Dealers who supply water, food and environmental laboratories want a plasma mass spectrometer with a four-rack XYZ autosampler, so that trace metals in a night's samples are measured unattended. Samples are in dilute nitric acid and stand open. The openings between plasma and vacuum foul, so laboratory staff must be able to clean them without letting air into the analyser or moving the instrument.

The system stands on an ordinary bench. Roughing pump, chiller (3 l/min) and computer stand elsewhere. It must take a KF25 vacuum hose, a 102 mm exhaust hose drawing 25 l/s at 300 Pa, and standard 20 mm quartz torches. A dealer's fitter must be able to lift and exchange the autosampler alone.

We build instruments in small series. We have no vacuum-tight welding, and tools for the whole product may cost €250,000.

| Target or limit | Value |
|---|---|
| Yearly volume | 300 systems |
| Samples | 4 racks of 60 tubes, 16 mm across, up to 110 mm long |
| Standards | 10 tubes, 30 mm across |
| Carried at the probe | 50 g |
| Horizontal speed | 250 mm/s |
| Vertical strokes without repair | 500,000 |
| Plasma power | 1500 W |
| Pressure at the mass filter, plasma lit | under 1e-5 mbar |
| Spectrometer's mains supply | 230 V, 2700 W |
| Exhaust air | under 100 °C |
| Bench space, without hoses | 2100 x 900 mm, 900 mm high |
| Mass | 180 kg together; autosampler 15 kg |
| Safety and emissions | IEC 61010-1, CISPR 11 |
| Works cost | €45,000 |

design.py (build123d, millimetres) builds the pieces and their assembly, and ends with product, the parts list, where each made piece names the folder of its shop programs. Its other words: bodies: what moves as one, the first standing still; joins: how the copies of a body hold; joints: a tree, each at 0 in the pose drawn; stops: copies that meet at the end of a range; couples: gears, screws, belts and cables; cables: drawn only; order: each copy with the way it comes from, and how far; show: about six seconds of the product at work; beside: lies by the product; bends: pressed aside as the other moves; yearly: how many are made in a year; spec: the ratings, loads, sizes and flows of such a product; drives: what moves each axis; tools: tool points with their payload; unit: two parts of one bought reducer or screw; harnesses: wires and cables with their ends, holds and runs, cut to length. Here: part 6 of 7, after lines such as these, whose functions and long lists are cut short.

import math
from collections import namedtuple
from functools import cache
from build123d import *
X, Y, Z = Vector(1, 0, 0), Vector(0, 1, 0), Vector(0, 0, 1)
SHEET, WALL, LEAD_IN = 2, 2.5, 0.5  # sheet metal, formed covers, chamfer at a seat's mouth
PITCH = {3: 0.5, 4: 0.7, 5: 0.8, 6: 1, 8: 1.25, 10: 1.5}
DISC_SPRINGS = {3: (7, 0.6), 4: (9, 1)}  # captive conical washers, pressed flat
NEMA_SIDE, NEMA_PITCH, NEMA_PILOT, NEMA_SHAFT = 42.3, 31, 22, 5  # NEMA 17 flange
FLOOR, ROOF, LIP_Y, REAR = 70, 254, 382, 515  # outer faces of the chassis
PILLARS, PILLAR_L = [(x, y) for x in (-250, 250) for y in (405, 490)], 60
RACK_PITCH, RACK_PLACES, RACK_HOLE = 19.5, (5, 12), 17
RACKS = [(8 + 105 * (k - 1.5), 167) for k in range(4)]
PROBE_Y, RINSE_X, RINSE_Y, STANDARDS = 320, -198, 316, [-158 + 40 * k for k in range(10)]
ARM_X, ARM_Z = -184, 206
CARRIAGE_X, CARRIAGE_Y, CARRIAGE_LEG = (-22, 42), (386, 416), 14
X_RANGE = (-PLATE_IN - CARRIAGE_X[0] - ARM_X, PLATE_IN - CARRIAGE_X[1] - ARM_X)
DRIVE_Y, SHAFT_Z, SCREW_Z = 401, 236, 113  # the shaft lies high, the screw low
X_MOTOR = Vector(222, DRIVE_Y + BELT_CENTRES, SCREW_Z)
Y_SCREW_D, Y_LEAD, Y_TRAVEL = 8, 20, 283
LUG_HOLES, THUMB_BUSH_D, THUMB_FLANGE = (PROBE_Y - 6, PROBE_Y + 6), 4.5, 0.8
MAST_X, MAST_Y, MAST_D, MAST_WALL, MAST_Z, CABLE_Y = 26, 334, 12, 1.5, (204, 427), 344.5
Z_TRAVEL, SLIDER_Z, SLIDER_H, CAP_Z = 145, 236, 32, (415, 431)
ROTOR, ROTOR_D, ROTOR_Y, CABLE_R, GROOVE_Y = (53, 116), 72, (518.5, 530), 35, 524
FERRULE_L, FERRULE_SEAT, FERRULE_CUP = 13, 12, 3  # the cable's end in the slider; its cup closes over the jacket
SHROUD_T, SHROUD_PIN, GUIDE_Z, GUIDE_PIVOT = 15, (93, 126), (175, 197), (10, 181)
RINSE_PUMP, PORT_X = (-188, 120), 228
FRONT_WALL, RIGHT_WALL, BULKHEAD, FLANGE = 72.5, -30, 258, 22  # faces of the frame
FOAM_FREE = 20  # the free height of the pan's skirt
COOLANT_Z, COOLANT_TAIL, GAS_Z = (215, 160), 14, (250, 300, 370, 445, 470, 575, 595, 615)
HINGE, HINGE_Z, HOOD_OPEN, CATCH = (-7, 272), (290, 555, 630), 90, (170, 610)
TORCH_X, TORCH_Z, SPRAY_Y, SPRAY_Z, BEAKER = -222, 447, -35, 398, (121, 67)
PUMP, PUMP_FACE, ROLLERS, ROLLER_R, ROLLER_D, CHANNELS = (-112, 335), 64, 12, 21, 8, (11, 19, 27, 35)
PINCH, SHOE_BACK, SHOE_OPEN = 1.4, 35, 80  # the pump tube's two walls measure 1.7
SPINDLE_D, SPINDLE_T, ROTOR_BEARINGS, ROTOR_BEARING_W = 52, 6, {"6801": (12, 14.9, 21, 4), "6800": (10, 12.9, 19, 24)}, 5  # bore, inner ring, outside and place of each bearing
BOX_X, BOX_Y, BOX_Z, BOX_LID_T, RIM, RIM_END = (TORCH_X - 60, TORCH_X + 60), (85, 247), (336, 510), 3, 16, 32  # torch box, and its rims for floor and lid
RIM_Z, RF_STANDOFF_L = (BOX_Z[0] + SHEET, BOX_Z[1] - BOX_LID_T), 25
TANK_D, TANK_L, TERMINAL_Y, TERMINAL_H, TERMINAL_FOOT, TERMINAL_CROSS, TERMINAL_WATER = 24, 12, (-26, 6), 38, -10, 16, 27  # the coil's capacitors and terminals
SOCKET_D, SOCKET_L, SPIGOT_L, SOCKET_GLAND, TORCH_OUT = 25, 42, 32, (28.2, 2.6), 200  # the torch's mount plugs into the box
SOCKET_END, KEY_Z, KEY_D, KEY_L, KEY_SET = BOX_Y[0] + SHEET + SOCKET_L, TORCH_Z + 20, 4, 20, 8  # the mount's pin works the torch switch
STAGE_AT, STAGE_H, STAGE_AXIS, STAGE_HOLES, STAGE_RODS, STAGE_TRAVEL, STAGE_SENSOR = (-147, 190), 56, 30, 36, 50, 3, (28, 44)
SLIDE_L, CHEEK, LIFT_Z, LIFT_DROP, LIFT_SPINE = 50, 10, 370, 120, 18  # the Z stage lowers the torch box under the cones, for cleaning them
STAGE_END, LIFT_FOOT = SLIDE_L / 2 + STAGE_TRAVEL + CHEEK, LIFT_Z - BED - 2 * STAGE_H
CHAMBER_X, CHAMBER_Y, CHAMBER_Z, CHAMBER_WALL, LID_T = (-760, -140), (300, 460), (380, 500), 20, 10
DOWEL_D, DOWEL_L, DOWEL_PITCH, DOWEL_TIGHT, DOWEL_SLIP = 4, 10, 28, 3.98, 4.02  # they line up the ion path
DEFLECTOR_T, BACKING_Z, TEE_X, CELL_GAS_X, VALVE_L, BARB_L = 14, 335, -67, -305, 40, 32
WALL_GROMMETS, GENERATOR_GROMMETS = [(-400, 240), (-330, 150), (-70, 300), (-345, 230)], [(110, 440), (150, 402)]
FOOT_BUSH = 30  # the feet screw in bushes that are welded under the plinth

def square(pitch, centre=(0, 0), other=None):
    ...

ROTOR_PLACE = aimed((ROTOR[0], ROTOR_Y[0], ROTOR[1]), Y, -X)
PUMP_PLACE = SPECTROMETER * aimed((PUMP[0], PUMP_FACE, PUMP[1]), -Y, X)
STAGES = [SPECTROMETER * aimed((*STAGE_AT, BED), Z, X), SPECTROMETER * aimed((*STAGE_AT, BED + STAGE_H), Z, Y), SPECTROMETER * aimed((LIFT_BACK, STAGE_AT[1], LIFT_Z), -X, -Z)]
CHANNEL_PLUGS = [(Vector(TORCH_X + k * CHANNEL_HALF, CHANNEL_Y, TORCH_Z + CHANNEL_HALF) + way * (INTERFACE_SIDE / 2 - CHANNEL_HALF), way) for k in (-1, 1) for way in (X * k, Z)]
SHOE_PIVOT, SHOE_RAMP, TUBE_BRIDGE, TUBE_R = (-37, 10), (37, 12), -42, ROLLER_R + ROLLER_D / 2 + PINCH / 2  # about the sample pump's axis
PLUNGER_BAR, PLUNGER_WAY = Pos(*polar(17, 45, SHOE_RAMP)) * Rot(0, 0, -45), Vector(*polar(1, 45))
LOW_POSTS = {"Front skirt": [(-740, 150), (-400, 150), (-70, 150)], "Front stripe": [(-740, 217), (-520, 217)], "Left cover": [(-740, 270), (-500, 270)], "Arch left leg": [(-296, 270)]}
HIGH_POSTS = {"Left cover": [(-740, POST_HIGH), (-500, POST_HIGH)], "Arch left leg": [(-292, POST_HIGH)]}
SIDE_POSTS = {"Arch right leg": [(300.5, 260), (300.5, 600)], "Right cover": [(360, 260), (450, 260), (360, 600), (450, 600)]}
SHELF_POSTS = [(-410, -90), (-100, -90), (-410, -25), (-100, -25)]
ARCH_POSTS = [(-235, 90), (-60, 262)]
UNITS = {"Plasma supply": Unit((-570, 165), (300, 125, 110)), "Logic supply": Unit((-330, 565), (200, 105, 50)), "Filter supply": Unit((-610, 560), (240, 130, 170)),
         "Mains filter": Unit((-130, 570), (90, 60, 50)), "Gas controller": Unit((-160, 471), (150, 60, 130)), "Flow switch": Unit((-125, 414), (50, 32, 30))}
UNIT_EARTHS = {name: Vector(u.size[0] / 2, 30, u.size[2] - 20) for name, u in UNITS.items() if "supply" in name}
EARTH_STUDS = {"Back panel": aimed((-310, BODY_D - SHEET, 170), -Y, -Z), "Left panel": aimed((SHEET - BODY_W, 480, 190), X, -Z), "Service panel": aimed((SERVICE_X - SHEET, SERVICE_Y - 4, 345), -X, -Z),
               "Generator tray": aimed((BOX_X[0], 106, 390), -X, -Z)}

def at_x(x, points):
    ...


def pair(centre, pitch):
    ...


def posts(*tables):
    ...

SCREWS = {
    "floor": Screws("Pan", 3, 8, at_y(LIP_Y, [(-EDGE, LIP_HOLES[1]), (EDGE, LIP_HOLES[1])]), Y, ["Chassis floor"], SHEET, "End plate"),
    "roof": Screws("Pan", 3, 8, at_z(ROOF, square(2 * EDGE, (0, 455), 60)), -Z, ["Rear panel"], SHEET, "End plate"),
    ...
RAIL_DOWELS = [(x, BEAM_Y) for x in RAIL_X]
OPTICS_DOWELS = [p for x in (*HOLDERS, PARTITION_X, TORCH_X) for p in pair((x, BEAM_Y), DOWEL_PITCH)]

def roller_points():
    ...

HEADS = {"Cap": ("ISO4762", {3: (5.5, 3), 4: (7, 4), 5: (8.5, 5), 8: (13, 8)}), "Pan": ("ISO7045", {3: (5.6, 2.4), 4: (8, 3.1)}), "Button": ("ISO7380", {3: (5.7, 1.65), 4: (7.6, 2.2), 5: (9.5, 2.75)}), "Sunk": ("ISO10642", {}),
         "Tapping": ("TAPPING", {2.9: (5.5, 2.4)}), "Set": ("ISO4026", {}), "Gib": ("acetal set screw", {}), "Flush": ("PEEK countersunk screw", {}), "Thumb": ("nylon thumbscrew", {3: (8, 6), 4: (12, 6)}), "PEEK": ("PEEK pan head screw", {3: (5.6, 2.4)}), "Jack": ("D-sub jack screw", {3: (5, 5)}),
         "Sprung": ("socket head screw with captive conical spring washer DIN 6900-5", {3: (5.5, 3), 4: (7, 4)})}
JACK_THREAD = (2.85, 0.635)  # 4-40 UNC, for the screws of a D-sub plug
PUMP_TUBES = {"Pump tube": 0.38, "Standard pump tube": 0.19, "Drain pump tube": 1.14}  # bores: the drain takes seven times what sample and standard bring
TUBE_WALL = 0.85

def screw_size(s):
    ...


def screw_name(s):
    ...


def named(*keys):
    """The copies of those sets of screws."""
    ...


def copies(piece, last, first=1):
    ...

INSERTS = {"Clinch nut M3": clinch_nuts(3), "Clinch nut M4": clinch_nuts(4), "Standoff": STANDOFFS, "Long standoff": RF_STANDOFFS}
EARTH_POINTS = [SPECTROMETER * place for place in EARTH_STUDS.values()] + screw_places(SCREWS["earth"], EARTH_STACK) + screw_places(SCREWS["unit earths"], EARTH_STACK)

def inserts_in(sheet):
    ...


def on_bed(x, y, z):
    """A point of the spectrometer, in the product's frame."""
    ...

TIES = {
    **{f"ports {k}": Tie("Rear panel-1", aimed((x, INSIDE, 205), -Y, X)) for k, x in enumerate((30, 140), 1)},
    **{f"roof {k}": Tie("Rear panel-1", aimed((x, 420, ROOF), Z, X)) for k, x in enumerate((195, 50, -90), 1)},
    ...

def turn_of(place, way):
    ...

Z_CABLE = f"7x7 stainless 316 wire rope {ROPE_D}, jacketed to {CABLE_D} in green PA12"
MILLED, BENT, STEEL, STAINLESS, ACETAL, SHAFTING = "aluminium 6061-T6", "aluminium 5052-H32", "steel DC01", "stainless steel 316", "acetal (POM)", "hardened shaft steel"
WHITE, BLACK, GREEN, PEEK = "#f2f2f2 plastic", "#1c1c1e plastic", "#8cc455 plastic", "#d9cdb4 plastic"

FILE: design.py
MADE = {
    ("ABS", WHITE): ["Front cover", "Cover block", "Left cover", "Right cover", "Tower roof", "Hood", "Inlet fascia", "Front skirt", "Shelf", "Low post", "High post", "Side post", "Shelf post", "Arch post"],
    ("ABS", GREEN): ["Arch left leg", "Arch right leg", "Arch top", "Front stripe", "Side stripe", "Exhaust collar"],
    ("ABS", BLACK): ["Base"],
    ("PP", WHITE): ["Tray", "Rack frame", "Rack middle grid", "Rack top grid", "Standards rack"],
    ("resin", WHITE): ["Rinse station"],
    ("PA12", BLACK): ["Chain end"],
    (ACETAL, BLACK): ["Arm cap", "Y block", "Probe guide", "Z slider", "Mast cap", "Sleeve nut", "Z rotor", "Z flag", "Rotor shroud", "Guide block", "Pump shoe", "Tube bridge", "Pump rotor"],
    (ACETAL, "#2f63c4 plastic"): ["Torch mount"],
    ("PVDF", BLACK): ["Injector holder"],  # the samples' acid mist wets its nose and bore
    ("PTFE", WHITE): ["Spray arm", "Torch guide"],
    ("PPS-GF40", "#5a4632 plastic"): ["Deflector base", "Cell end", "Transfer bush"],
    (MILLED, "black anodised"): ["Left end plate", "Right end plate", "Bearing cap", "Carriage", "Arm", "Mast", "Pump plate", "Pump spindle", "Plunger bar"],
    (MILLED, "aluminium"): ["Coupling", "Vacuum chamber", "Chamber lid", "Third cone", "Optics rail", "Optics holder", "Partition", "Cell tube", "Foreline block", "Stage base", "Stage slide",
                            "Lift column", "Cold plate", "Torch socket"],
    (MILLED, "nickel"): ["Interface housing", "Screen collar"],
    ("brass C360", "brass"): ["Coil terminal"],
    ("copper", "copper"): ["Load coil"],
    (BENT, "black paint"): ["Chassis floor", "Rear panel", "Filler strip", "Access cover"],
    (BENT, "aluminium"): ["Motor bracket", "Nut collar", "Chain bracket", "Torch box", "Box lid", "Generator tray"],
    (STEEL, "black paint"): ["Bottom cover", "Plinth", "Front wall", "Bulkhead", "Right wall", "Hood liner"],
    (STEEL, "#f2f2f2 paint"): ["Left panel", "Back panel", "Top panel", "Right skirt", "Service panel", "Shelf bracket", "Exhaust pan", "Exhaust lid"],
    ("mild steel S235", "#f2f2f2 paint"): ["Chimney"],
    ("mild steel S235", "black paint"): ["Bed plate"],
    ("mild steel S235", "zinc steel"): ["Chamber stand", "Transistor clamp"],
    (STAINLESS, "stainless steel"): ["Foreline", "Deflector rod", "Cell rod", "Cell lens", "Transfer lens", "Filter rod", "Pump roller"],
    (SHAFTING, "ground steel"): ["Guide shaft", "Stage rod", "Lift rod"],
    ("FR4", "#1d6b3a plastic"): ["Main board", "Control board", "RF board"],
}


def thread(male, d, start, end, pitch=None):
    return {"male": male, "d": d, "pitch": pitch or PITCH[d], "from": start, "to": end}


def stud(d, length, pitch=None):
    return [thread(True, d, (0, 0, 0), (0, 0, -length), pitch)]


def tapped(d, depth, points=((0, 0, 0),), way=Z, pitch=None):
    return [thread(False, d, Vector(p), Vector(p) + way * depth, pitch) for p in points]


def bought(name, material, finish, grams, **more):
    return {"bought": name, "material": material, "finish": finish, "grams": grams, **more}


FACE_THREADS = tapped(3, 4.5, square(NEMA_PITCH), -Z)
COUPLING_THREADS = stud(16, COOLANT_TAIL, 1.5) + tapped(10, 8, [(0, 0, -COOLANT_TAIL)], pitch=1)
MOTORS = {"X motor": ("hybrid stepper motor NEMA 17 x 48, 1.5 A, 0.55 N m, with leads", 350), "Y motor": ("hybrid stepper motor NEMA 17 x 34, 1 A, 0.26 N m, with leads", 220),
          "Z motor": ("hybrid stepper motor NEMA 17 x 48, double shaft, 1.5 A, 0.55 N m, with leads", 350), "Pump motor": ("hybrid stepper motor NEMA 17 x 48, shaft 50 long, 1.5 A, 0.55 N m, with leads", 350)}
X_SCREW_SET, Y_SCREW_SET = "PTFE-coated lead screw 16 x 25, 8 starts, with acetal nut", "PTFE-coated lead screw 8 x 20, 8 starts, with lug nut"
STAGE_MOTOR, RINSE_UNIT = "lead screw stepper motor 17 x 34, Tr8 x 2, 50 long", "two-channel peristaltic pump with gear motor 24 V 8 W"
LIFT_MOTOR, HOOD_HINGE = "lead screw stepper motor 17 x 34, Tr8 x 2, 160 long", "concealed weld-on hinge with a stop at 90 degrees"
SEALS = {"Lid seal": ("440 x 3.5", 25), "Turbo seal": ("106 x 3.5", 6), "Interface seal": ("50 x 2.5", 1.5), "Sampler seal": ("60 x 2.5", 1.8), "Holder seal": ("13.5 x 1.5", 0.2),
         "Valve seal": ("18 x 2.5", 0.6), "Feedthrough seal": ("18 x 2.5", 0.6), "Interstage seal": ("22 x 2.5", 0.7), "Socket seal": ("24.5 x 2", 0.5)}
BOUGHT = {
    **{name: bought(kind, "laminated steel", "black paint", grams, threads=FACE_THREADS) for name, (kind, grams) in MOTORS.items()},
    **{f"{name} shaft": bought(kind, "stainless steel 303", "ground steel", 9) for name, (kind, _) in MOTORS.items()},
    **{screw_name(s): {"bought": f"{HEADS[s.kind][0]} {screw_size(s)}"} for s in SCREWS.values()},
    **{screw_name(s): bought(f"{HEADS[s.kind][0]} {screw_size(s)}", "stainless steel 304", "stainless steel", {3: 1.2, 4: 2.5}[s.d], threads=[thread(True, s.d, (0, 0, -DISC_SPRINGS[s.d][1]), (0, 0, -s.length))])
       for s in SCREWS.values() if s.kind == "Sprung"},
    "Thumb screw M3x6": bought("nylon thumbscrew M3x6", "PA6", PEEK, 0.4, threads=stud(3, 6)),
    "Thumb screw M3x10": bought("nylon thumbscrew M3x10", "PA6", WHITE, 0.4, threads=stud(3, 10)),
    "Thumb bush": bought("nylon insulating bush M3, 4.5 x 4 with flange 7", "PA6", WHITE, 0.06),
    "PEEK screw M3x8": bought("PEEK pan head screw M3x8", "PEEK", PEEK, 0.1, threads=stud(3, 8)),
    "Flush screw M3x8": bought("PEEK countersunk screw M3x8, small head", "PEEK", PEEK, 0.1, threads=[thread(True, 3, (0, 0, -1.2), (0, 0, -8))]),
    "Gib screw M4x5": bought("acetal set screw M4x5, flat point, with locking patch", "acetal", BLACK, 0.1, threads=stud(4, 5)),
    "Jack screw M3x6": bought("D-sub jack screw M3x6 with 4-40 UNC socket", "brass", "nickel", 1, threads=stud(3, 6) + tapped(JACK_THREAD[0], 4.5, [(0, 0, 5)], -Z, JACK_THREAD[1])),
    "Levelling thumbscrew": bought("knurled thumbscrew M4x10", "stainless steel 304", "stainless steel", 6, threads=stud(4, 10)),
    "Clinch nut M3": {"bought": "CLINCH M3"},
    "Clinch nut M4": {"bought": "CLINCH M4"},
    "Standoff": {"bought": "STANDOFF M3x10"},
    "Long standoff": {"bought": f"STANDOFF M3x{RF_STANDOFF_L}"},
    "Fan nut": {"bought": "ISO10511 M4"},
    "Earth nut": {"bought": "ISO10511 M4"},
    "Earth stud": {"bought": "STUD M4x12"},
    "Earth washer": bought("toothed lock washer DIN 6797 A 4.3", "spring steel", "zinc steel", 0.15),
    "Foot bush": bought("weld bush M10, 20 x 30", "steel", "black paint", 58, threads=tapped(10, FOOT_BUSH)),
    "Panel standoff": bought("hexagon standoff M4 x 25, tapped through", "brass", "nickel", 6, threads=tapped(4, 25)),
    "Skirt plug": bought("snap-in hole plug 12.7", "PA6", WHITE, 0.5),
    "Shelf drain": bought("drain nipple with bonding flange, for tube of 6 bore", "ABS", WHITE, 7),
    "Dowel": {"bought": f"ISO2338 {DOWEL_D}x{DOWEL_L}"},
    "Shroud pin": {"bought": "ISO2338 3x10"},
    "Guide washer": {"bought": "ISO7089 M4"},
    "Guide spacer": bought("spacer sleeve 4.2 x 7 x 15", "brass", "nickel", 3),
    **{name: bought(f"O-ring {size}, FKM", "rubber FKM", "black rubber", grams) for name, (size, grams) in SEALS.items()},
    "Bearing outer ring": {"bought": "BEARING 698"},
    "Bearing inner ring": {"bought": "BEARING 698"},
    **{f"{place} bearing {race} ring": {"bought": f"BEARING {size}"} for place, size in zip(("Rear", "Front"), ROTOR_BEARINGS) for race in ("outer", "inner")},
    "Wave washer": bought("light wave washer 5.3 x 11, 15 N at a height of 0.5", "spring steel", "blackened steel", 0.1),
    "Thrust washer": bought("plain thrust washer 5.2 x 11 x 1", "sintered bronze", "bronze", 0.5),
    "Shim ring": bought("shim ring 8 x 11 x 1", "steel", "steel", 0.3),
    "Pillar": bought("hexagon standoff M4 x 60, male and female", "aluminium", "aluminium", 7, threads=[thread(True, 4, (0, 0, 0), (0, 0, 14)), thread(False, 4, (0, 0, -PILLAR_L), (0, 0, 10 - PILLAR_L))]),
    "Front foot": bought("self-adhesive rubber foot 25 x 24", "rubber", "black rubber", 14),
    "Rear foot": bought("self-adhesive rubber foot 20 x 4", "rubber", "black rubber", 2),
    "Brush strip": bought("self-adhesive nylon brush strip 40 x 478", "PA6", BLACK, 15, flexible=True),
    "Lamp": bought("LED panel lamp 6 mm, 2 V 10 mA, with plug", "PC", "#56607a plastic", 1),
    "Cable gasket": bought("open rubber grommet for a hole of 20", "rubber", "black rubber", 2),
    "Wall grommet": bought("open rubber grommet for a hole of 40", "rubber", "black rubber", 4),
    "Power switch": bought("snap-in rocker switch 6 A", "PA6", BLACK, 5),
    "Serial socket": bought("D-sub socket DE-9, solder cups", "PBT", "#303034 plastic", 7, threads=[thread(False, 3, (x, 0, -SHEET), (x, 0, -6.5)) for x in (-12.5, 12.5)]),
    "USB socket": bought("snap-in USB-B panel socket, solder tags", "PBT", "nickel", 5),
    "Power socket": bought("DC panel socket 24 V 5 A, M16", "brass", "nickel", 18, threads=stud(16, 10, 0.75)),
    "Socket nut": bought("panel nut M16 x 0.75", "brass", "nickel", 3, threads=tapped(16, 3, pitch=0.75)),
    "Rinse pump": bought(RINSE_UNIT, "PP", "#2a2a2c plastic", 380),
    "Rinse pump rotor": bought(RINSE_UNIT, "stainless steel 304", "stainless steel", 25),
    "X screw": bought(X_SCREW_SET, "stainless steel 303", "blackened steel", 680),
    "X nut": bought(X_SCREW_SET, "acetal", BLACK, 9),
    "Y screw": bought(Y_SCREW_SET, "stainless steel 303", "blackened steel", 120),
    "Y nut": bought(Y_SCREW_SET, "acetal", BLACK, 6, threads=[thread(False, 3, (0, y, ARM_Z + 11), (0, y, ARM_Z + 4.9)) for y in LUG_HOLES]),
    "Screw pulley": bought("GT2 pulley with hub, 30 teeth, bore 8", "aluminium 6061", "aluminium", 12, threads=[thread(False, 3, (0, 4, 4), (0, 11, 4))]),
    "Motor pulley": bought("GT2 pulley with hub, 20 teeth, bore 5", "aluminium 6061", "aluminium", 6, threads=[thread(False, 3, (0, 2.5, 4), (0, 8, 4))]),
    "Belt": bought("timing belt round-tooth 2 mm, 6 wide, endless, 200 long, 100 teeth", "rubber", "black rubber", 1.5, flexible=True),
    "Ball bush": bought("linear ball bush 12 x 21 x 30, standard, 410 N", "bearing steel", "ground steel", 32),
    "Home sensor": bought("slotted optical switch 5 V, with leads", "PC", BLACK, 2),
    "Energy chain": bought("energy chain 9 x 12 inside, R29, 20 links", "PA6", BLACK, 35, flexible=True),
    "Cable ferrule": bought(f"swaged end sleeve 3 x {FERRULE_L}, supplied on its cable: {Z_CABLE}", "stainless steel 304", "stainless steel", 0.5),
    "Sleeve ferrule": bought("flangeless ferrule with lock ring, for 1/8 inch tube", "PEEK", PEEK, 0.1),
    "Probe": bought("carbon-fibre sample probe with PFA liner 0.8", "carbon fibre", "#3a3a3c plastic", 3),
    "Tube mount": bought("weld-on tie mount 13 x 13", "PP", WHITE, 0.3),  # for the rinse tubes
    "Tie mount": bought("self-adhesive cable tie mount 13 x 13", "PA6", WHITE, 0.4),
    "Levelling foot": bought("levelling foot M10 with hexagon and locking patch, plate 50", "steel", "black paint", 170, threads=[thread(True, 10, (0, 0, 20), (0, 0, 74))]),
    "Window": bought("UV filter window with bonding tape", "acrylic", "#17181a plastic", 70),
    "Exhaust duct": bought("aluminium foil hose 102, with its clamp", "aluminium", "aluminium", 90),
    "Exhaust skirt": bought(f"self-adhesive soft silicone foam gasket 96 x 79 x {FOAM_FREE}, 10 kPa at 25% squeeze, 200 C", "foam", "grey rubber", 9),
    "Draught switch": bought("air pressure switch 24 V 1 A, closes at 180 Pa of suction, M10 x 1", "PBT", BLACK, 30, threads=stud(10, 9, 1)),  # 21 l/s through the box's slots, which leave at 80 C
    "Exhaust thermostat": bought("air probe thermostat 24 V 1 A, opens at 90 C, M10 x 1", "stainless steel 304", "stainless steel", 25, threads=stud(10, 9, 1)),
    "Draught nut": bought("thin nut M10 x 1", "stainless steel 304", "stainless steel", 5, threads=tapped(10, 5, pitch=1)),
    "Flow switch": bought("coolant flow switch 24 V 0.5 A, closes at 2 l/min, push-in for 6 mm tube, with leads", "PP", BLACK, 70),
    "Thermostat": bought("bimetal thermostat 24 V 1 A, opens at 60 C, stud M4", "brass", "nickel", 10, threads=stud(4, 6)),
    "Plate thermostat": bought("bimetal thermostat 24 V 1 A, opens at 60 C, stud M4, with leads", "brass", "nickel", 8, threads=stud(4, 6)),
    "Torch switch": bought("plunger interlock switch M8 x 1, changeover 24 V 1 A, 1.5 mm overtravel, with leads", "stainless steel 303", "stainless steel", 12, threads=stud(8, 10, 1)),
    "Torch key": bought(f"stainless parallel pin {KEY_D} m6 x {KEY_L}", "stainless steel 303", "stainless steel", 2),
    "Hinge foot": bought(HOOD_HINGE, "steel", "black paint", 70, threads=tapped(4, 7, at_x(RIGHT_WALL - HINGE[0], pair((-34, 0), 18)), X)),
    "Hinge leaf": bought(HOOD_HINGE, "steel", "black paint", 60),
    "Hood catch": bought("magnetic catch 40 N", "PA6", BLACK, 30, threads=tapped(4, 10, at_x(RIGHT_WALL, pair(CATCH, 24)), X)),
    "Gas fitting": bought("bulkhead push-in fitting M10 x 1", "stainless steel 316", "stainless steel", 18, threads=stud(10, 9, 1)),
    "Gas nut": bought("thin nut M10 x 1", "stainless steel 304", "stainless steel", 5, threads=tapped(10, 5, pitch=1)),
    "Water fitting": bought("push-in fitting M10 x 1 with seal, for 6 mm tube", "stainless steel 316", "stainless steel", 18, threads=stud(10, 6, 1)),
    "Water elbow": bought("swivel push-in elbow M10 x 1 with seal, for 6 mm tube", "stainless steel 316", "stainless steel", 16, threads=stud(10, 6, 1)),
    "Water plug": bought("screw plug M8 with seal", "stainless steel 316", "stainless steel", 7, threads=stud(8, 5)),
    "Cell gas inlet": bought("gas feedthrough M10 x 1 with seal and 4 mm tube", "stainless steel 316", "stainless steel", 25, threads=stud(10, 9, 1)),
    "Backing barb": bought("hose barb 12, M16 x 1.5 with seal", "stainless steel 304", "stainless steel", 32, threads=stud(16, 10, 1.5)),
    "Line valve": bought("coaxial vacuum solenoid valve DN10, 24 V 5 W, closed by spring, M16 x 1.5 with seal, with leads", "stainless steel 304", "stainless steel", 110,
                         threads=stud(16, 10, 1.5) + tapped(16, 11, [(0, 0, VALVE_L)], -Z, 1.5)),
    "Interface valve": bought("coaxial vacuum solenoid valve DN16, 24 V 8 W, closed by spring, flanged, with leads", "stainless steel 304", "stainless steel", 420),
    "Interstage valve": bought("vacuum angle valve DN20, solenoid 24 V 8 W, closed by spring, flanged, with leads", "aluminium", "aluminium", 190),
    **{name: bought("wire-reinforced vacuum hose 25, with a hose clamp at each end", "PVC", "#b4b6b0 plastic", grams) for name, grams in (("Foreline hose", 70), ("Interstage hose", 50))},
    "Sampler cone": bought("ICP-MS sampler cone of solid nickel, orifice 1.1, a consumable", "nickel", "nickel", 175),
    "Skimmer cone": bought("ICP-MS skimmer cone of solid nickel, orifice 0.9, a consumable", "nickel", "nickel", 36),
    "Contact ring": bought("hollow knitted RF gasket 12, tinned beryllium copper, with conductive adhesive", "beryllium copper", "nickel", 12, flexible=True),
    "Torch barb": bought("hose barb 3, M5 with seal", "PEEK", PEEK, 0.5, threads=stud(5, 8)),
    "Coolant inlet": bought("bulkhead quick coupling M16 x 1.5 with inside thread M10 x 1, blue", "brass", "#1f3f9a paint", 150, threads=COUPLING_THREADS),
    "Coolant outlet": bought("bulkhead quick coupling M16 x 1.5 with inside thread M10 x 1, red", "brass", "#d0504a paint", 150, threads=COUPLING_THREADS),
    "Coolant nut": bought("thin nut M16 x 1.5", "brass", "nickel", 20, threads=tapped(16, 8, pitch=1.5)),
    "Mains gland": bought("cable gland M20 x 1.5", "brass", "nickel", 45, threads=stud(20, 8, 1.5)),
    "Gland nut": bought("gland lock nut M20 x 1.5", "brass", "nickel", 6, threads=tapped(20, 4, pitch=1.5)),
    "Breaker": bought("snap-in two-pole circuit breaker switch 230 V 13 A", "PA6", BLACK, 40),
    "Plasma supply": bought("enclosed power supply 230 V to 200 V DC 2000 W, constant current at 10 A, with enable input, set from 0 V over RS-485", "steel", "zinc steel", 6000),
    "Logic supply": bought("enclosed power supply 230 V to 24 V 260 W, limited to 11 A", "aluminium", "aluminium", 900),
    "Filter supply": bought("quadrupole scan controller with lens and head supply 230 V 300 W", "steel", "zinc steel", 7000),
    "RF head": bought("quadrupole RF head 24 V with amplifier and tuned coil, plugs on a feedthrough", "aluminium", "aluminium", 800),
    "Detector head": bought("detector head 24 V with 2 kV converter, preamplifiers, discriminator and counter, plugs on two feedthroughs", "aluminium", "aluminium", 600),
    "Mains filter": bought("mains filter 230 V 16 A with terminal block", "steel", "zinc steel", 550),
    "Gas controller": bought("four-channel mass flow controller 24 V 12 W", "stainless steel 316", "stainless steel", 2600),
    "Fan": bought("fan 120 x 25, 24 V 4 W", "PBT", BLACK, 160),
    "Interlock switch": bought("plunger interlock switch 24 V 3 A, 3 mm overtravel", "PBT", BLACK, 12),
    "Feedthrough": bought("six-pin high-voltage vacuum feedthrough with keyed two-screw flange", "stainless steel 304", "stainless steel", 70),
    "Signal feedthrough": bought("twin coaxial vacuum feedthrough with keyed two-screw flange", "stainless steel 304", "stainless steel", 70),
    "Vacuum gauge": bought("cold cathode vacuum gauge 24 V 2 W, M16 x 1.5 with seal", "stainless steel 304", "#39507a paint", 350, threads=stud(16, 10, 1.5)),
    "Turbo pump": bought("split-flow turbomolecular pump with three inlets, 200, 250 and 20 l/s, with vent valve and drive unit 24 V 150 W", "aluminium", "aluminium", 12000),
    "Gate valve": bought("vacuum gate valve 14 mm, opened by a solenoid 24 V 5 W, closed by spring", "stainless steel 304", "stainless steel", 380,
                         threads=tapped(4, 9, [(x, CHAMBER_Y[0] + CHAMBER_WALL, z) for x, _, z in SCREWS["gate valve"].seats], Y)),
    "Detector": bought("two-stage discrete dynode detector", "stainless steel 304", "stainless steel", 300),
    "Filter ring": bought("ground alumina insulator ring", "ceramic", "#efe9dc plastic", 55),
    "Vacuum coupling": bought("KF25 clamp coupling", "stainless steel 304", "stainless steel", 190),
    "Port plug": bought("blanking plug on a lanyard", "PP", WHITE, 8),
    "Stage bush": bought("linear ball bush 8 x 15 x 45, long, 431 N", "bearing steel", "ground steel", 28),
    "Stage motor": bought(STAGE_MOTOR, "laminated steel", "black paint", 214),
    "Stage screw": bought(STAGE_MOTOR, "stainless steel 304", "rolled steel", 22),
    "Stage nut": bought(STAGE_MOTOR, "brass", "brass", 10),
    "Lift motor": bought(LIFT_MOTOR, "laminated steel", "black paint", 214),
    "Lift screw": bought(LIFT_MOTOR, "stainless steel 304", "rolled steel", 58),
    "Lift nut": bought(LIFT_MOTOR, "brass", "brass", 10),
    "Stage sensor": bought("inductive sensor M5 x 0.5 for all metals, 24 V, NPN, with lock nut and leads", "stainless steel 303", "stainless steel", 4, threads=stud(5, CHEEK - 0.3, 0.5)),
    "Transistor": bought("RF power MOSFET DE275-501N16A, 500 V 16 A, to 100 MHz, with insulated base", "ceramic", BLACK, 3),
    **{name: bought(f"ceramic RF power capacitor {value} pF 5 kV 20 A, stud and thread M4", "ceramic", "#b0452f plastic", 22,
                    threads=tapped(4, 5.5) + [thread(True, 4, (0, 0, TANK_L), (0, 0, TANK_L + 6))]) for name, value in (("Tank capacitor", 82), ("Coil capacitor", 22))},
    "Coil fitting": bought("compression fitting M8 x 1 with copper seal and clamp ring, for 4 mm tube", "brass", "brass", 10, threads=stud(8, 5, 1)),
    "Torch": bought("quartz plasma torch 20 mm with 2.0 injector and O-rings", "glass", "clear", 45),
    "Igniter": bought("spark igniter 24 V 3 W, with leads", "PBT", BLACK, 40),
    "Spray chamber": bought("glass cyclonic spray chamber with O-rings", "glass", "clear", 40),
    "Nebulizer": bought("concentric glass nebulizer with O-rings", "glass", "clear", 10),
    "Roller pin": bought("grooved pin 3 x 40, grooved at one end", "stainless steel 303", "stainless steel", 2.2),
    "Roller bush": bought("self-lubricating polymer plain bush 3 x 4.5 x 5", "PTFE-filled PEEK", BLACK, 0.06),
    "Shoe stop": {"bought": "ISO2338 6x45"},
    "Shoe pivot": bought("shoulder screw 5 x 39, M4", "stainless steel 304", "stainless steel", 8, threads=stud(4, 5)),
    "Shoe spacer": bought("spacer sleeve 5.2 x 10 x 7", "PA6", BLACK, 0.5),
    "Shoe adjuster": bought("spring plunger M4 with knurled head and locking patch, 12 N", "stainless steel 303", "blackened steel", 4, threads=[thread(True, 4, (0, 0, 2), (0, 0, 28))]),
    **{name: bought(f"peristaltic pump tube {inner} x {inner + 2 * TUBE_WALL:.2f} with two stops", "silicone", "#e8e2b8 plastic", 1, tube=inner + 2 * TUBE_WALL) for name, inner in PUMP_TUBES.items()},
    "Beaker": bought("glass beaker 100 ml", "glass", "clear", 45, prop=True),
    "Standard tube": bought("sample tube 16 x 108", "PP", "#dfe6ee plastic", 6, prop=True),
}
for supply, point in UNIT_EARTHS.items():
    BOUGHT[supply]["threads"] = tapped(4, 9, [point], -X)
PIECES = {name: {"folder": name.lower().replace(" ", "_"), "material": material, "finish": finish} for (material, finish), names in MADE.items() for name in names}
PIECES["Sleeve nut"]["threads"] = [thread(True, 6, (0, 0, -2), (0, 0, -7))]
PIECES["Mast cap"]["threads"] = [thread(False, 6, (MAST_X, CABLE_Y, CAP_Z[1]), (MAST_X, CABLE_Y, CAP_Z[1] - 9))]
PIECES["Guide block"]["threads"] = [thread(False, 6, (ROTOR[0] - CABLE_R, GROOVE_Y, GUIDE_Z[1]), (ROTOR[0] - CABLE_R, GROOVE_Y, GUIDE_Z[1] - 9))]


def put(names, way=Z, travel=300, **more):
    return [{"put": [names] if isinstance(names, str) else names, "from": way, "travel": travel, **more}]


def group(name, steps, way=Z, travel=300, **more):
    """Steps that are done aside, and the step that brings their result."""
    return [{"group": name, "steps": steps}] + put(f"@{name}", way, travel, **more)


def drive(*keys, only=0, singly=False, **more):
    """Screws, driven along their shanks; only: which of the set's places; singly: each finds its own way into the frame."""
    steps = []
    for key in keys:
        s = SCREWS[key]
        for names in of_stage(key, only) if singly else [of_stage(key, only)]:
            steps += put(names, turn_of(s.places[only], -s.way), s.length + (23 if singly else 12), **more)
    return steps


def clinched(sheet):
    return put(f"{sheet}-1") + [step for name, place in inserts_in(sheet) for step in put(name, turn_of(place, Z), 12)]


def posts_of(cover):
    tables = (("Low post", LOW_POSTS), ("High post", HIGH_POSTS), ("Side post", SIDE_POSTS), ("Shelf post", {"Shelf": SHELF_POSTS}), ("Arch post", {"Arch top": ARCH_POSTS}))
    return [f"{piece}-{posts(table).index(point) + 1}" for piece, table in tables for point in table.get(cover, ())]

def covered(cover, way):
    return group(cover, put(f"{cover}-1") + put(posts_of(cover), -way, 100), way, 400)


def of_stage(key, k):
    return named(key)[k * len(SCREWS[key].seats):][:len(SCREWS[key].seats)]


Kit = namedtuple("Kit", "base rods locks motor screw nut")
KITS = [Kit(f"Stage base-{k}", copies("Stage rod", 2 * k, 2 * k - 1), of_stage("stage rods", k - 1), f"Stage motor-{k}", f"Stage screw-{k}", f"Stage nut-{k}") for k in (1, 2)]
KITS += [Kit("Lift column-1", copies("Lift rod", 2), named("lift rods"), "Lift motor-1", "Lift screw-1", "Lift nut-1")]


def stage_steps(k, fixing):
    kit, along, up = KITS[k], turn_of(STAGES[k], X), turn_of(STAGES[k], Z)
    slide = put(f"Stage slide-{k + 1}") + put(copies("Stage bush", 2 * k + 2, 2 * k + 1), -along, 60)
    return (put(kit.base, Z, 100) + drive(fixing) + group(f"stage slide {k + 1}", slide, up, 100) + put(kit.rods, -along, 85 if k < 2 else 215) + put(kit.locks, up, 35)
            + put(f"Stage sensor-{k + 1}", -along, 20) + put([kit.motor, kit.screw, kit.nut], -along, 60 if k < 2 else 170) + drive("stage motors", "stage nuts", only=k))


def stage_body(k):
    """A slide with what it carries of the next stage."""
    own = [f"Stage slide-{k + 1}", KITS[k].nut, *copies("Stage bush", 2 * k + 2, 2 * k + 1), *of_stage("stage nuts", k)]
    return own + [name for kit in KITS[k + 1:k + 2] for name in (kit.base, kit.motor, *kit.rods, *kit.locks, f"Stage sensor-{k + 2}", *of_stage("stage motors", k + 1))]


def bearing_steps(k, way):
    return group(f"bearing {k}", put(f"Bearing cap-{k}") + put([f"Bearing outer ring-{k}", f"Bearing inner ring-{k}"], -way, 20), way, 30)


def studded(panel):
    k = list(EARTH_STUDS).index(panel) + 1
    return [step for name in (f"Earth stud-{k}", f"Earth washer-{k}", f"Earth nut-{k}") for step in put(name, turn_of(EARTH_STUDS[panel], Z), 15)]


def tied(host):
    return [step for k, tie in enumerate(TIES.values()) if tie.host == host for step in put(f"Tie mount-{k + 1}", turn_of(tie.place, Z), 8)]


def mounts_on(host):
    return [step["put"][0] for step in tied(host)]


CARRIAGE_STEPS = (
    put("Carriage-1") + put("Ball bush-1", X, 80) + put("Ball bush-2", X, 80) + drive("bushes") + put(["X screw-1", "X nut-1"], X, 120) + put("Nut collar-1", X, 450) + drive("nut collar")
    + group("Y motor", put(["Y motor-1", "Y motor shaft-1"]) + put("Coupling-1", -Y, 30) + drive("coupling rear"), Y, 60) + drive("Y motor")
    + put("Arm-1", -Y, 40) + drive("arm below", "arm") + put(["Y screw-1", "Y nut-1"], -Y, 400) + put(named("coupling front"), Z, 50)
    + put("Thrust washer-1", -Y, 30) + put("Wave washer-1", -Y, 30) + put("Arm cap-1", -Y, 30) + drive("arm cap")
    + put("Home sensor-3", X, 30) + drive("Y sensor") + put("Chain bracket-1", Y, 60) + drive("chain bracket") + put("Chain end-1", Y, 60) + drive("chain end") + tied("Carriage-1")
    + put("Guide shaft-1", X, 140) + put("Screw pulley-1", X, 40) + drive("screw pulley") + put("Shim ring-1", X, 20)
    + put("Left end plate-1", -X, 30) + put("Right end plate-1", X, 30) + drive("shaft left", "shaft right") + bearing_steps(1, -X) + bearing_steps(2, X) + drive("cap left", "cap right"))
REAR_STEPS = (
    clinched("Rear panel") + put("Cable gasket-2", Z, 20) + tied("Rear panel-1") + put("Main board-1", -Y, 160) + drive("main board") + put(["Z motor-1", "Z motor shaft-1"], -Y, 160) + drive("Z motor")
    + put("Z flag-1", -Y, 30) + drive("Z flag") + put("Z rotor-1", Y, 40) + drive("rotor", "cable clamp") + group("shroud", put("Rotor shroud-1") + put("Shroud pin-1", Y, 20), Y, 40) + drive("shroud")
    + put("Guide spacer-1", Y, 40) + put("Guide block-1", Y, 40) + put("Guide washer-1", Y, 20) + drive("guide block", "guide stop") + put("Sleeve ferrule-2", Z, 80) + put("Sleeve nut-2", Z, 80)
    + put(["Rinse pump-1", "Rinse pump rotor-1"], Y, 80) + drive("rinse pump")
    + put(copies("Serial socket", 2), -Y, 30) + drive("serial sockets") + put(["Power switch-1", "USB socket-1", "Power socket-1"], Y, 40) + put("Socket nut-1", -Y, 30)
    + put("Filler strip-1", Z, 30) + drive("filler"))
Z_DRIVE_STEPS = (
    put("Y block-1") + put(copies("Thumb bush", 2), Z, 10) + put("Probe guide-1", -Z, 30) + drive("probe guide") + put("Mast-1", Z, 40) + drive("mast") + put("Z slider-1", Z, 200) + put("Cable ferrule-1", Z, 200) + drive("cable end")
    + put("Mast cap-1", Z, 30) + drive("mast cap") + put("Sleeve ferrule-1", Z, 30) + put("Sleeve nut-1", Z, 30) + drive("gibs below", "gibs left"))
SAMPLER_STEPS = (
    put("Base-1") + put(copies("Front foot", 2), -Z, 30)
    + group("housing", clinched("Chassis floor") + put("Cable gasket-1", Z, 20) + tied("Chassis floor-1") + put(copies("Levelling thumbscrew", 2), Z, 30) + put(copies("Home sensor", 2), Z, 30)
            + drive("floor sensors") + put("Energy chain-1", Z, 100) + drive("chain") + group("X drive", CARRIAGE_STEPS) + drive("floor")
            + group("X motor", put("Motor bracket-1") + put(["X motor-1", "X motor shaft-1"], -X, 40) + drive("X motor") + put("Motor pulley-1", X, 30) + drive("motor pulley"), Y, 80)
            + drive("motor bracket") + put("Belt-1", in_place="wound")  # the endless belt is hung over the screw before its bearing goes on
            + group("rear panel", REAR_STEPS, path=[Z * 16, Y * 200]) + drive("roof", "rear panel"))
    + put(copies("Pillar", 4), -Z, 90) + put("Bottom cover-1", -Z, 30) + drive("bottom cover") + put(copies("Rear foot", 2), -Z, 20) + put("Access cover-1", Y, 60) + drive("access cover")
    + group("front cover", put("Front cover-1") + put(copies("Cover block", 4), Y, 40) + put("Brush strip-1", Y, 170) + put("Lamp-1", -Y, 20), -Y, 520) + drive("front cover")
    + group("tray", put("Tray-1") + put("Tube mount-1", Z, 30), path=[Z * 10, Y * -400]) + group("standards", put("Standards rack-1") + put("Rinse station-1", Z, 60), path=[Z * 25, Y * -400])
    + [step for k in range(1, 5) for step in group(f"rack {k}", put(f"Rack frame-{k}") + put(f"Rack middle grid-{k}", Z, 50) + put(f"Rack top grid-{k}", Z, 20), path=[Z * 25, Y * -320])]
    + group("Z drive", Z_DRIVE_STEPS, -Y, 400) + drive("Y block") + put("Probe-1", Z, 420) + drive("probe"))
CELL_ENDS = [group(f"cell end {k}", put(f"Cell end-{k}") + put(f"Cell lens-{k}", way, 15), way, 20) for k, way in ((1, -X), (2, X))]
OPTICS_STEPS = (
    put("Optics rail-1") + put(copies("Dowel", 2 + len(OPTICS_DOWELS), 3), Z, 15) + put(copies("Optics holder", 4), Z, 30)
    + group("partition", put("Partition-1") + put("Transfer bush-1", X, 20) + put("Transfer lens-1", X, 30), Z, 30) + drive("optics holders")
    + group("cell", put("Cell tube-1") + CELL_ENDS[0] + put(copies("Cell rod", 4), X, 140) + CELL_ENDS[1] + drive("cell exit", "cell entry"), X, 160)
    + group("mass filter", put(copies("Filter ring", 3)) + put(copies("Filter rod", 4), -X, 220), -X, 260) + drive("optics")
    + group("deflector", put("Deflector base-1") + put(copies("Deflector rod", 4), Z, 20) + drive("deflector rods"), Z, 90)
    + drive("deflector") + put("Detector-1", Z, 90) + drive("detector"))
INTERFACE_STEPS = (
    put("Interface housing-1") + put("Interface seal-1", Y, 20) + put(copies("Water fitting", 2), -Z, 30) + put("Thermostat-1", X, 30)
    + [step for k, (_, way) in enumerate(CHANNEL_PLUGS, 2) for step in put(f"Water plug-{k}", way, 20)]
    + group("interstage valve", put("Interstage valve-1") + put("Interstage seal-1", X, 20), -X, 30) + drive("interstage valve")
    + group("interface valve", put("Interface valve-1") + put("Valve seal-1", Z, 20), -Z, 30) + drive("interface valve"))
FEEDTHROUGH_STEPS = [step for k, name in enumerate([*copies("Feedthrough", 4), "Signal feedthrough-1"], 1) for step in group(f"feedthrough {k}", put(name) + put(f"Feedthrough seal-{k}", -Z, 20), Z, 30)]
VACUUM_STEPS = (
    put("Vacuum chamber-1") + tied("Vacuum chamber-1") + put(copies("Dowel", 2), Z, 130) + group("gate valve", put("Gate valve-1") + put("Interface seal-2", -Y, 20), path=[Y * 5, Z * 130]) + drive("gate valve")
    + group("ion optics", OPTICS_STEPS, Z, 130) + drive("optics rail") + put("Lid seal-1", Z, 30)
    + group("lid", put("Chamber lid-1") + FEEDTHROUGH_STEPS + drive("feedthroughs") + put("Vacuum gauge-1", Z, 30), Z, 30) + drive("chamber lid") + put("Cell gas inlet-1", Z, 60)
    + put(["Detector head-1", *copies("RF head", 2)], Z, 40) + drive("heads") + group("interface", INTERFACE_STEPS, -Y, 30) + drive("interface")
    + put("Third cone-1", -Y, 50) + drive("third cone") + put("Skimmer cone-1", -Y, 50) + drive("skimmer") + put("Sampler seal-1", -Y, 30) + put("Sampler cone-1", -Y, 30) + drive("sampler")
    + put("Screen collar-1", -Y, 30) + drive("screen collar") + put("Contact ring-1", -Y, 30)
    + put(["Foreline hose-1", "Interstage hose-1"], -Z, 40) + put("Foreline-1", -Z, 40) + put("Foreline block-1", X, 130) + put("Line valve-1", Z, 30) + put("Backing barb-1", Z, 30)
    + group("turbo pump", put("Turbo pump-1") + put(copies("Turbo seal", 2), Z, 20), -Z, 40) + drive("turbo pump", singly=True) + put(copies("Chamber stand", 3), -Z, 40) + drive("stand tops"))
TANK_STEPS = (
    put("Coil terminal-1") + put("Water fitting-5", -Y, 20) + put("Coil fitting-1", Z, 20) + put("Tank capacitor-1", -Z, 20) + put("Coil capacitor-1", X, 20)
    + group("terminal", put("Coil terminal-2") + put("Water fitting-6", -Y, 20) + put("Coil fitting-2", Z, 20) + put("Tank capacitor-2", -Z, 20), X, 30) + drive("tank") + put("Load coil-1", Z, 30))
GENERATOR_STEPS = (
    clinched("Generator tray") + studded("Generator tray") + tied("Generator tray-1") + put(copies("Cable gasket", 4, 3), -X, 20)
    + group("cold plate", put("Cold plate-1") + put("Water plug-1", -Y, 20) + put([*copies("Water fitting", 4, 3), "Plate thermostat-1"], -X, 30), X, 150) + drive("cold plate")
    + group("RF board", put("RF board-1") + put(copies("Transistor", 4), Z, 20) + group("tank", TANK_STEPS, Z, 30) + drive("tank feet"), path=[Z * 6, X * 150])
    + drive("RF board") + put(copies("Transistor clamp", 2), Z, 15) + drive("transistors") + put("Igniter-1", X, 100) + drive("igniter"))
SOCKET_STEPS = put("Torch socket-1") + put("Socket seal-1", -Y, 20) + put("Torch switch-1", Y, 40) + put("Torch guide-1", Y, 30) + drive("torch guide")
ROTOR_STEPS = put("Pump rotor-1") + [step for place in ("Front", "Rear") for step in put([f"{place} bearing outer ring-1", f"{place} bearing inner ring-1"], Y, 40)]
PUMP_STEPS = (
    put("Pump plate-1") + put("Shoe stop-1", -Y, 20) + put("Pump spindle-1", Y, 50) + put(["Pump motor-1", "Pump motor shaft-1"], Y, 60) + drive("pump motor")
    + group("pump rotor", ROTOR_STEPS, -Y, 50) + drive("pump rotor")
    + [step for k, (x, z) in enumerate(roller_points(), 1)
       for step in group(f"roller {k}", put(f"Pump roller-{k}") + put(f"Roller bush-{2 * k - 1}", Y, 10) + put(f"Roller bush-{2 * k}", -Y, 10), Vector(x, 0, z).normalized(), 15)]
    + put(copies("Roller pin", ROLLERS), -Y, 50)
    + put("Tube bridge-1", -Y, 50) + drive("tube bridge") + put([*copies("Pump tube", 2), "Drain pump tube-1", "Standard pump tube-1"], in_place="wound")  # laid over the rollers and hooked into the bridge
    + put("Shoe spacer-1", -Y, 50) + [step for name in copies("Pump shoe", 4) for step in put(name, Z, 50)] + put("Shoe pivot-1", -Y, 50) + put("Plunger bar-1", -Y, 50) + drive("plunger bar")
    + put(copies("Shoe adjuster", 4), turn_of(PUMP_PLACE, PLUNGER_WAY), 40))
LINER_STEPS = put("Hood liner-1") + [step for k in (1, 2, 3) for step in put([f"Hinge foot-{k}", f"Hinge leaf-{k}"], -X, 30)]
EARTH_WASHERS = copies("Earth washer", len(EARTH_POINTS))
PAN_STEPS = put("Exhaust lid-1", -Z, 30) + put("Exhaust pan-1", -Z, 30) + put(["Draught switch-1", "Exhaust thermostat-1"], -Y, 50) + put(copies("Draught nut", 2), path=[Y * 50, Z * -60]) + put("Exhaust skirt-1", -Z, 30)
SPECTROMETER_STEPS = (
    put("Bed plate-1") + group("plinth", put("Plinth-1") + put(copies("Foot bush", 4), -Z, 100), -Z) + drive("plinth") + put(copies("Levelling foot", 4), -Z, 100)
    + tied("Bed plate-1") + put([f"{name}-1" for name in UNITS]) + put(EARTH_WASHERS[len(EARTH_STUDS):-len(UNIT_EARTHS)], Z, 20) + drive("units", "earth")
    + [step for name in EARTH_WASHERS[-len(UNIT_EARTHS):] for step in put(name, X, 20)] + drive("unit earths", singly=True)
    + stage_steps(0, "stage on bed") + stage_steps(1, "stage Y") + stage_steps(2, "lift column") + tied("Lift column-1")
    + group("torch box", clinched("Torch box") + group("torch socket", SOCKET_STEPS, Y, 30) + drive("torch socket"), -Y, 200) + drive("torch box")
    + group("generator tray", GENERATOR_STEPS, path=[X * -122, Z * 400]) + drive("generator front", "generator rear", "generator floor")
    + group("bulkhead", clinched("Bulkhead") + put(copies("Wall grommet", len(WALL_GROMMETS)), -Y, 20) + tied("Bulkhead-1") + put("Control board-1", -Y, 100) + drive("control board"), Z, 600)
    + drive("bulkhead", singly=True) + group("vacuum system", VACUUM_STEPS, path=[Y * 15, Z * 600])
    + [step for name, aside in zip(named("stand feet"), (-20, -20, -80, -80, 100, 100)) for step in put(name, path=[Z * 70, X * aside, Y * 120, Z * 600])] + drive("foreline block")
    + group("front wall", clinched("Front wall") + tied("Front wall-1") + put(copies("Gas fitting", 11, 9), -Y, 30) + put(copies("Gas nut", 11, 9), Y, 30), path=[Z * 6, Y * -100])
    + drive("front wall", path=[Z * 130, Y * 30, Z * 500]) + put("Box lid-1", Z, 200) + drive("box lid", "box lid left") + put("Shelf bracket-1", -Y, 100) + drive("shelf bracket")
    + group("right wall", clinched("Right wall") + tied("Right wall-1") + put("Interlock switch-1", -X, 50) + drive("interlock") + put("Hood catch-1", X, 30) + drive("catch")
            + put("Cable gasket-5", X, 20) + put("Panel standoff-1", X, 30) + drive("panel standoff"), X, 100)
    + drive("right wall foot", "Front wall right", "Bulkhead right") + put("Right skirt-1", X, 100) + drive("right skirt") + put(["Side stripe-1", "Skirt plug-1"], X, 20) + put(["Vacuum coupling-1", "Port plug-1"], X, 40)
    + put("Inlet fascia-1", -Y, 300) + group("sample pump", PUMP_STEPS, -Y, 300) + drive("pump plate")
    + [step for cover in LOW_POSTS for step in covered(cover, -Y)] + drive("front posts", singly=True) + group("shelf", put("Shelf-1") + put([*posts_of("Shelf"), "Shelf drain-1"], -Z, 40), -Y) + drive("shelf")
    + group("hood", put("Hood-1") + put("Window-1", Y, 300) + group("liner", LINER_STEPS, -X, 300), path=[Y * -1, X * 30 - Y * 30, Z * 600]) + drive("hinges", singly=True)
    + covered("Arch right leg", X) + covered("Right cover", X) + drive("side posts", singly=True)
    + group("torch", put("Torch mount-1") + put("Torch key-1", Y, 25) + put(copies("Torch barb", 2), -Z, 20) + put("Torch-1", Y, 100), -Y)
    + group("injector holder", put("Injector holder-1") + put("Holder seal-1", -Y, 20), -Y, 100) + drive("injector holder") + put("Spray arm-1", -Y, 100)
    + group("glassware", put("Spray chamber-1") + put("Nebulizer-1", X, 50), -Z, 40) + group("left panel", clinched("Left panel") + studded("Left panel"), -X, 100) + drive("Front wall left", "Bulkhead left")
    + group("back panel", clinched("Back panel") + studded("Back panel") + tied("Back panel-1") + put(["USB socket-2", "Breaker-1", "Mains gland-1"], Y, 60) + put(copies("Fan", 2), -Y, 40) + drive("fans")
            + put([*copies("Fan nut", 8), "Gland nut-1"], -Y, 20), Y, 100) + drive("back left")
    + group("service panel", put("Service panel-1") + studded("Service panel") + put([*copies("Gas fitting", 8), "Coolant inlet-1", "Coolant outlet-1"], X, 30)
            + put([*copies("Gas nut", 8), *copies("Coolant nut", 2)], -X, 30) + put(copies("Water elbow", 2), -X, 30), X, 100) + drive("back right", "service panel")
    + group("top", put("Top panel-1") + put("Chimney-1", Z, 150) + PAN_STEPS + put("Tower roof-1", Z, 200) + put("Exhaust collar-1", Z, 200) + covered("Arch top", Z) + drive("arch posts"),
            path=[Z * 30, Y * 220, Z * 300])
    + drive("Front wall top", "Bulkhead top", "top rear") + put("Exhaust duct-1", Z, 40))

JOINS = [
    *[(f"{piece}-{k + 1}", f"{sheet}-1", "press") for piece, found in INSERTS.items() for k, (sheet, _) in enumerate(found)],
    *[(name, f"{cover}-1", "glue") for cover in (*LOW_POSTS, *SIDE_POSTS, "Shelf", "Arch top") for name in posts_of(cover)],  # solvent cement
    *[(name, "Front cover-1", "glue") for name in (*copies("Cover block", 4), "Brush strip-1")],
    ("Lamp-1", "Front cover-1", "glue"),
    *[(f"Tie mount-{k + 1}", tie.host, "glue") for k, tie in enumerate(TIES.values())],
    *[(f"Front foot-{k}", "Base-1", "glue") for k in (1, 2)], *[(f"Rear foot-{k}", "Bottom cover-1", "glue") for k in (1, 2)],
    *[(f"Rack {grid} grid-{k}", f"Rack frame-{k}", "weld") for k in range(1, 5) for grid in ("middle", "top")],
    *[(name, "Tray-1", "rests") for name in (*copies("Rack frame", 4), "Standards rack-1")], ("Tray-1", "Base-1", "rests"), ("Standard tube-1", "Beaker-1", "rests"),
    *[(name, "Y block-1", "press") for name in copies("Thumb bush", 2)],
    ("Tube mount-1", "Tray-1", "weld"),
    ("Rinse station-1", "Standards rack-1", "press"),  # pushed into its taper by hand
    ("Power switch-1", "Rear panel-1", "snap"), ("USB socket-1", "Rear panel-1", "snap"), ("USB socket-2", "Back panel-1", "snap"), ("Breaker-1", "Back panel-1", "snap"),
    *[(f"Cable gasket-{k}", f"{sheet}-1", "snap") for k, sheet in enumerate(("Chassis floor", "Rear panel", "Generator tray", "Generator tray", "Right wall"), 1)],
    *[(name, "Bulkhead-1", "snap") for name in copies("Wall grommet", len(WALL_GROMMETS))], ("Skirt plug-1", "Right skirt-1", "snap"), ("Shelf drain-1", "Shelf-1", "glue"), ("Shroud pin-1", "Rotor shroud-1", "press"),
    *[(name, "Plinth-1", "weld") for name in copies("Foot bush", 4)], *[(name, "Exhaust lid-1", "weld") for name in ("Chimney-1", "Exhaust pan-1")], ("Exhaust skirt-1", "Exhaust pan-1", "glue"),
    *[(f"Dowel-{k}", "Vacuum chamber-1" if k <= len(RAIL_DOWELS) else "Optics rail-1", "press") for k, _ in enumerate(RAIL_DOWELS + OPTICS_DOWELS, 1)],
    *[(f"Bearing outer ring-{k}", f"Bearing cap-{k}", "press") for k in (1, 2)], *[(name, "X screw-1", "press") for name in copies("Bearing inner ring", 2)],
    *[(name, "Hood-1", "glue") for name in ("Window-1", "Hood liner-1")], ("Side stripe-1", "Right skirt-1", "glue"), ("Chimney-1", "Top panel-1", "weld"),
    *[(name, "Hood liner-1", "weld") for name in copies("Hinge leaf", 3)], *[(f"Earth stud-{k}", f"{panel}-1", "press") for k, panel in enumerate(EARTH_STUDS, 1)],
    *[(name, "Top panel-1", "glue") for name in ("Tower roof-1", "Exhaust collar-1")],
    ("Exhaust duct-1", "Chimney-1", "clamp"), ("Vacuum coupling-1", "Foreline-1", "clamp"),
    *[("Foreline hose-1", name, "clamp") for name in ("Interface valve-1", "Foreline-1")], ("Foreline-1", "Foreline block-1", "glue"),
    *[("Interstage hose-1", name, "clamp") for name in ("Interstage valve-1", "Turbo pump-1")], ("Contact ring-1", "Screen collar-1", "glue"),
    ("Transfer bush-1", "Partition-1", "press"), ("Transfer lens-1", "Transfer bush-1", "press"), ("Torch key-1", "Torch mount-1", "press"),
    *[(name, "Cell tube-1", "press") for name in copies("Cell end", 2)], *[(f"Cell lens-{k}", f"Cell end-{k}", "press") for k in (1, 2)],
    *[(name, ring, "glue") for ring in copies("Filter ring", 3) for name in copies("Filter rod", 4)],  # the rods are clamped on a ground mandrel while the glue sets; it fills the rings' play
    *[(f"Stage bush-{k + 1}", f"Stage slide-{k // 2 + 1}", "glue") for k in range(6)],  # retaining compound
    *[("Load coil-1", name, "clamp") for name in copies("Coil fitting", 2)], *[(name, "RF board-1", "solder") for name in copies("Transistor", 4)],  # their bases lie in thermal paste
    ("Torch-1", "Torch mount-1", "press"), ("Spray chamber-1", "Spray arm-1", "press"), ("Nebulizer-1", "Spray chamber-1", "press"),  # pushed in by hand and held by their O-rings
    ("Holder seal-1", "Injector holder-1", "press"), ("Holder seal-1", "Spray arm-1", "press"),  # the arm is pushed over the O-ring by hand
    *[(name, "Pump rotor-1", "press") for name in copies("Roller pin", ROLLERS)], ("Shoe stop-1", "Pump plate-1", "press"),
    *[(f"Roller bush-{k + 1}", f"Pump roller-{k // 2 + 1}", "press") for k in range(2 * ROLLERS)],
    *[(f"{place} bearing outer ring-1", "Pump rotor-1", "press") for place in ("Rear", "Front")],
    *[(f"{place} bearing inner ring-1", "Pump spindle-1", "glue") for place in ("Rear", "Front")],  # retaining compound
]
TORCH_AXES, SHOES, BACKED_OFF = ("torch X", "torch Y", "torch Z"), dict(enumerate(CHANNELS, 1)), 9 * 360


def joint(name, kind, on, moves, at, axis, span=None, **more):
    return {"name": name, "type": kind, "on": on, "moves": moves, "at": at, "axis": axis, **({"range": span} if span else {}), **more}


def over(rack, column, row):
    """The X and Y at which the probe stands over a place in a rack."""
    return {"X": RACKS[rack][0] + (column - 2) * RACK_PITCH - ARM_X - MAST_X, "Y": RACKS[rack][1] + (row - 5.5) * RACK_PITCH - PROBE_Y}


product = {
    "name": "ICP mass spectrometer with XYZ autosampler",
    "yearly": 300,
    "pieces": PIECES | BOUGHT,
    "bodies": {
        "frame": [],
        "carriage": ["Carriage-1", *copies("Ball bush", 2), "X nut-1", "Nut collar-1", "Chain bracket-1", "Chain end-1", "Home sensor-3", "Y motor-1", "Arm-1", "Wave washer-1", "Thrust washer-1", "Arm cap-1",
                     *named("nut collar", "bushes", "Y motor", "arm", "arm below", "arm cap", "Y sensor", "chain bracket", "chain end"), *mounts_on("Carriage-1")],
        "Z drive": ["Y nut-1", "Y block-1", *copies("Thumb bush", 2), "Probe guide-1", "Mast-1", "Mast cap-1", "Sleeve ferrule-1", "Sleeve nut-1", *named("Y block", "gibs below", "gibs left", "probe guide", "mast", "mast cap")],
        "probe": ["Z slider-1", "Cable ferrule-1", "Probe-1", *named("cable end", "probe")],
        "X screw": ["X screw-1", "Screw pulley-1", "Shim ring-1", *copies("Bearing inner ring", 2), *named("screw pulley")],
        "X motor shaft": ["X motor shaft-1", "Motor pulley-1", *named("motor pulley")],
        "Y screw": ["Y screw-1", "Coupling-1", "Y motor shaft-1", *named("coupling rear", "coupling front")],
        "Z rotor": ["Z rotor-1", "Z motor shaft-1", "Z flag-1", *named("rotor", "cable clamp", "Z flag")],
        "guide block": ["Guide block-1", "Sleeve ferrule-2", "Sleeve nut-2"],
        "rinse rotor": ["Rinse pump rotor-1"],
        "pump rotor": ["Pump rotor-1", "Pump motor shaft-1", "Rear bearing outer ring-1", "Front bearing outer ring-1", *named("pump rotor"),
                       *copies("Pump roller", ROLLERS), *copies("Roller bush", 2 * ROLLERS), *copies("Roller pin", ROLLERS)],  # each roller also spins on its pin
        **{f"shoe {k}": [f"Pump shoe-{k}"] for k in SHOES},
        **{f"adjuster {k}": [f"Shoe adjuster-{k}"] for k in SHOES},
        "hood": ["Hood-1", "Window-1", "Hood liner-1", *copies("Hinge leaf", 3)],
        "torch X slide": stage_body(0) + named("stage Y"),
        "torch Y slide": stage_body(1) + named("lift column") + mounts_on("Lift column-1"),
        "torch Z slide": stage_body(2) + ["Torch box-1", "Torch socket-1", "Socket seal-1", "Generator tray-1", "Earth stud-4", "Earth washer-4", "Earth nut-4", "Cold plate-1", "RF board-1", "Load coil-1", "Igniter-1"]
        + ["Box lid-1", "Torch guide-1", "Torch switch-1", "Water plug-1", "Plate thermostat-1", "Coil capacitor-1"] + copies("Cable gasket", 4, 3) + copies("Water fitting", 6, 3) + copies("Transistor", 4)
        + [name for piece in ("Tank capacitor", "Transistor clamp", "Coil terminal", "Coil fitting") for name in copies(piece, 2)]
        + named("torch box", "torch socket", "torch guide", "generator front", "generator rear", "generator floor", "box lid", "box lid left", "RF board", "cold plate", "transistors", "tank", "tank feet", "igniter")
        + [name for sheet in ("Torch box", "Generator tray") for name, _ in inserts_in(sheet)] + mounts_on("Generator tray-1"),
        "torch": ["Torch mount-1", "Torch key-1", *copies("Torch barb", 2), "Torch-1", "Injector holder-1", "Holder seal-1", "Spray arm-1", "Spray chamber-1", "Nebulizer-1", *named("injector holder")],
        **{f"{axis} screw": [kit.screw] for kit, axis in zip(KITS, TORCH_AXES)},
    },
    "joins": JOINS,
    "joints": [
        joint("X", "slide", "frame", "carriage", (ARM_X, DRIVE_Y, SHAFT_Z), X, X_RANGE, after={"Z": Z_TRAVEL}),
        joint("Y", "slide", "carriage", "Z drive", (ARM_X, PROBE_Y, ARM_Z), Y, (-Y_TRAVEL, 2.5), after={"Z": Z_TRAVEL}),
        joint("Z", "slide", "Z drive", "probe", (ARM_X + MAST_X, MAST_Y, SLIDER_Z), Z, (0, Z_TRAVEL)),
        joint("X screw", "hinge", "frame", "X screw", (0, DRIVE_Y, SCREW_Z), X),
        joint("X motor", "hinge", "frame", "X motor shaft", X_MOTOR, X),
        joint("Y screw", "hinge", "carriage", "Y screw", (ARM_X, CARRIAGE_Y[1], ARM_Z), Y),
        joint("Z rotor", "hinge", "frame", "Z rotor", ROTOR_PLACE.position, Y),
        joint("rinse pump", "hinge", "frame", "rinse rotor", (RINSE_PUMP[0], REAR + 20, RINSE_PUMP[1]), Y),
        joint("guide block", "hinge", "frame", "guide block", (GUIDE_PIVOT[0], GROOVE_Y, GUIDE_PIVOT[1]), Y, slack=True),  # it follows the sleeve
        joint("sample pump", "hinge", "frame", "pump rotor", PUMP_PLACE.position, -Y),
        *[joint(f"adjuster {k}", "screw", "frame", f"adjuster {k}", (PUMP_PLACE * PLUNGER_BAR * Pos(0, 0, z)).position, turn_of(PUMP_PLACE, PLUNGER_WAY), (0, 34 * 360), pitch=PITCH[4], comes_out=True)
          for k, z in SHOES.items()],
        *[joint(f"shoe {k}", "hinge", "frame", f"shoe {k}", (PUMP_PLACE * Pos(*SHOE_PIVOT, z)).position, -Y, (0, SHOE_OPEN), after={f"adjuster {k}": BACKED_OFF},
                holds_by=[f"Shoe adjuster-{k}", f"Pump shoe-{k}"]) for k, z in SHOES.items()],
        joint("hood", "hinge", "frame", "hood", on_bed(*HINGE, HINGE_Z[0]), Z, (0, HOOD_OPEN), holds_by=["Hood catch-1", "Hood liner-1"]),
        *[joint(axis, "slide", on, f"{axis} slide", (stage * Pos(0, 0, STAGE_AXIS)).position, way, (-STAGE_TRAVEL, STAGE_TRAVEL))
          for axis, on, stage, way in zip(TORCH_AXES, ("frame", "torch X slide"), STAGES, (X, Y))],
        joint("torch Z", "slide", "torch Y slide", "torch Z slide", (STAGES[2] * Pos(0, 0, STAGE_AXIS)).position, Z, (-LIFT_DROP, STAGE_TRAVEL), after={"torch": TORCH_OUT}),  # 3 each way while the torch switch is pressed
        joint("torch", "slide", "torch Z slide", "torch", on_bed(TORCH_X, BOX_Y[0], TORCH_Z), -Y, (0, TORCH_OUT), comes_out=True, holds_by=["Socket seal-1", "Torch mount-1"]),
        *[joint(f"{axis} screw", "hinge", on, f"{axis} screw", (stage * Pos(-STAGE_END, 0, STAGE_AXIS)).position, way)
          for axis, on, stage, way in zip(TORCH_AXES, ("frame", "torch X slide", "torch Y slide"), STAGES, (X, Y, Z))],
    ],
    "stops": [{"joint": "X", "at": X_RANGE[0], "between": ["Carriage-1", "Left end plate-1"]}, {"joint": "X", "at": X_RANGE[1], "between": ["Carriage-1", "Right end plate-1"]},
              *[{"joint": axis, "at": end, "between": [f"Stage slide-{k + 1}", KITS[k].base]} for k, axis in enumerate(TORCH_AXES) for end in (-STAGE_TRAVEL if k < 2 else -LIFT_DROP, STAGE_TRAVEL)],
              {"joint": "torch", "at": 0, "between": ["Torch mount-1", "Torch box-1"]},
              *[{"joint": f"shoe {k}", "at": SHOE_OPEN, "between": [f"Pump shoe-{k}", "Shoe stop-1"]} for k in SHOES],
              {"joint": "hood", "at": 0, "between": ["Hood liner-1", "Hood catch-1"]}, {"joint": "hood", "at": HOOD_OPEN, "between": ["Hinge leaf-1", "Hinge foot-1"]}],
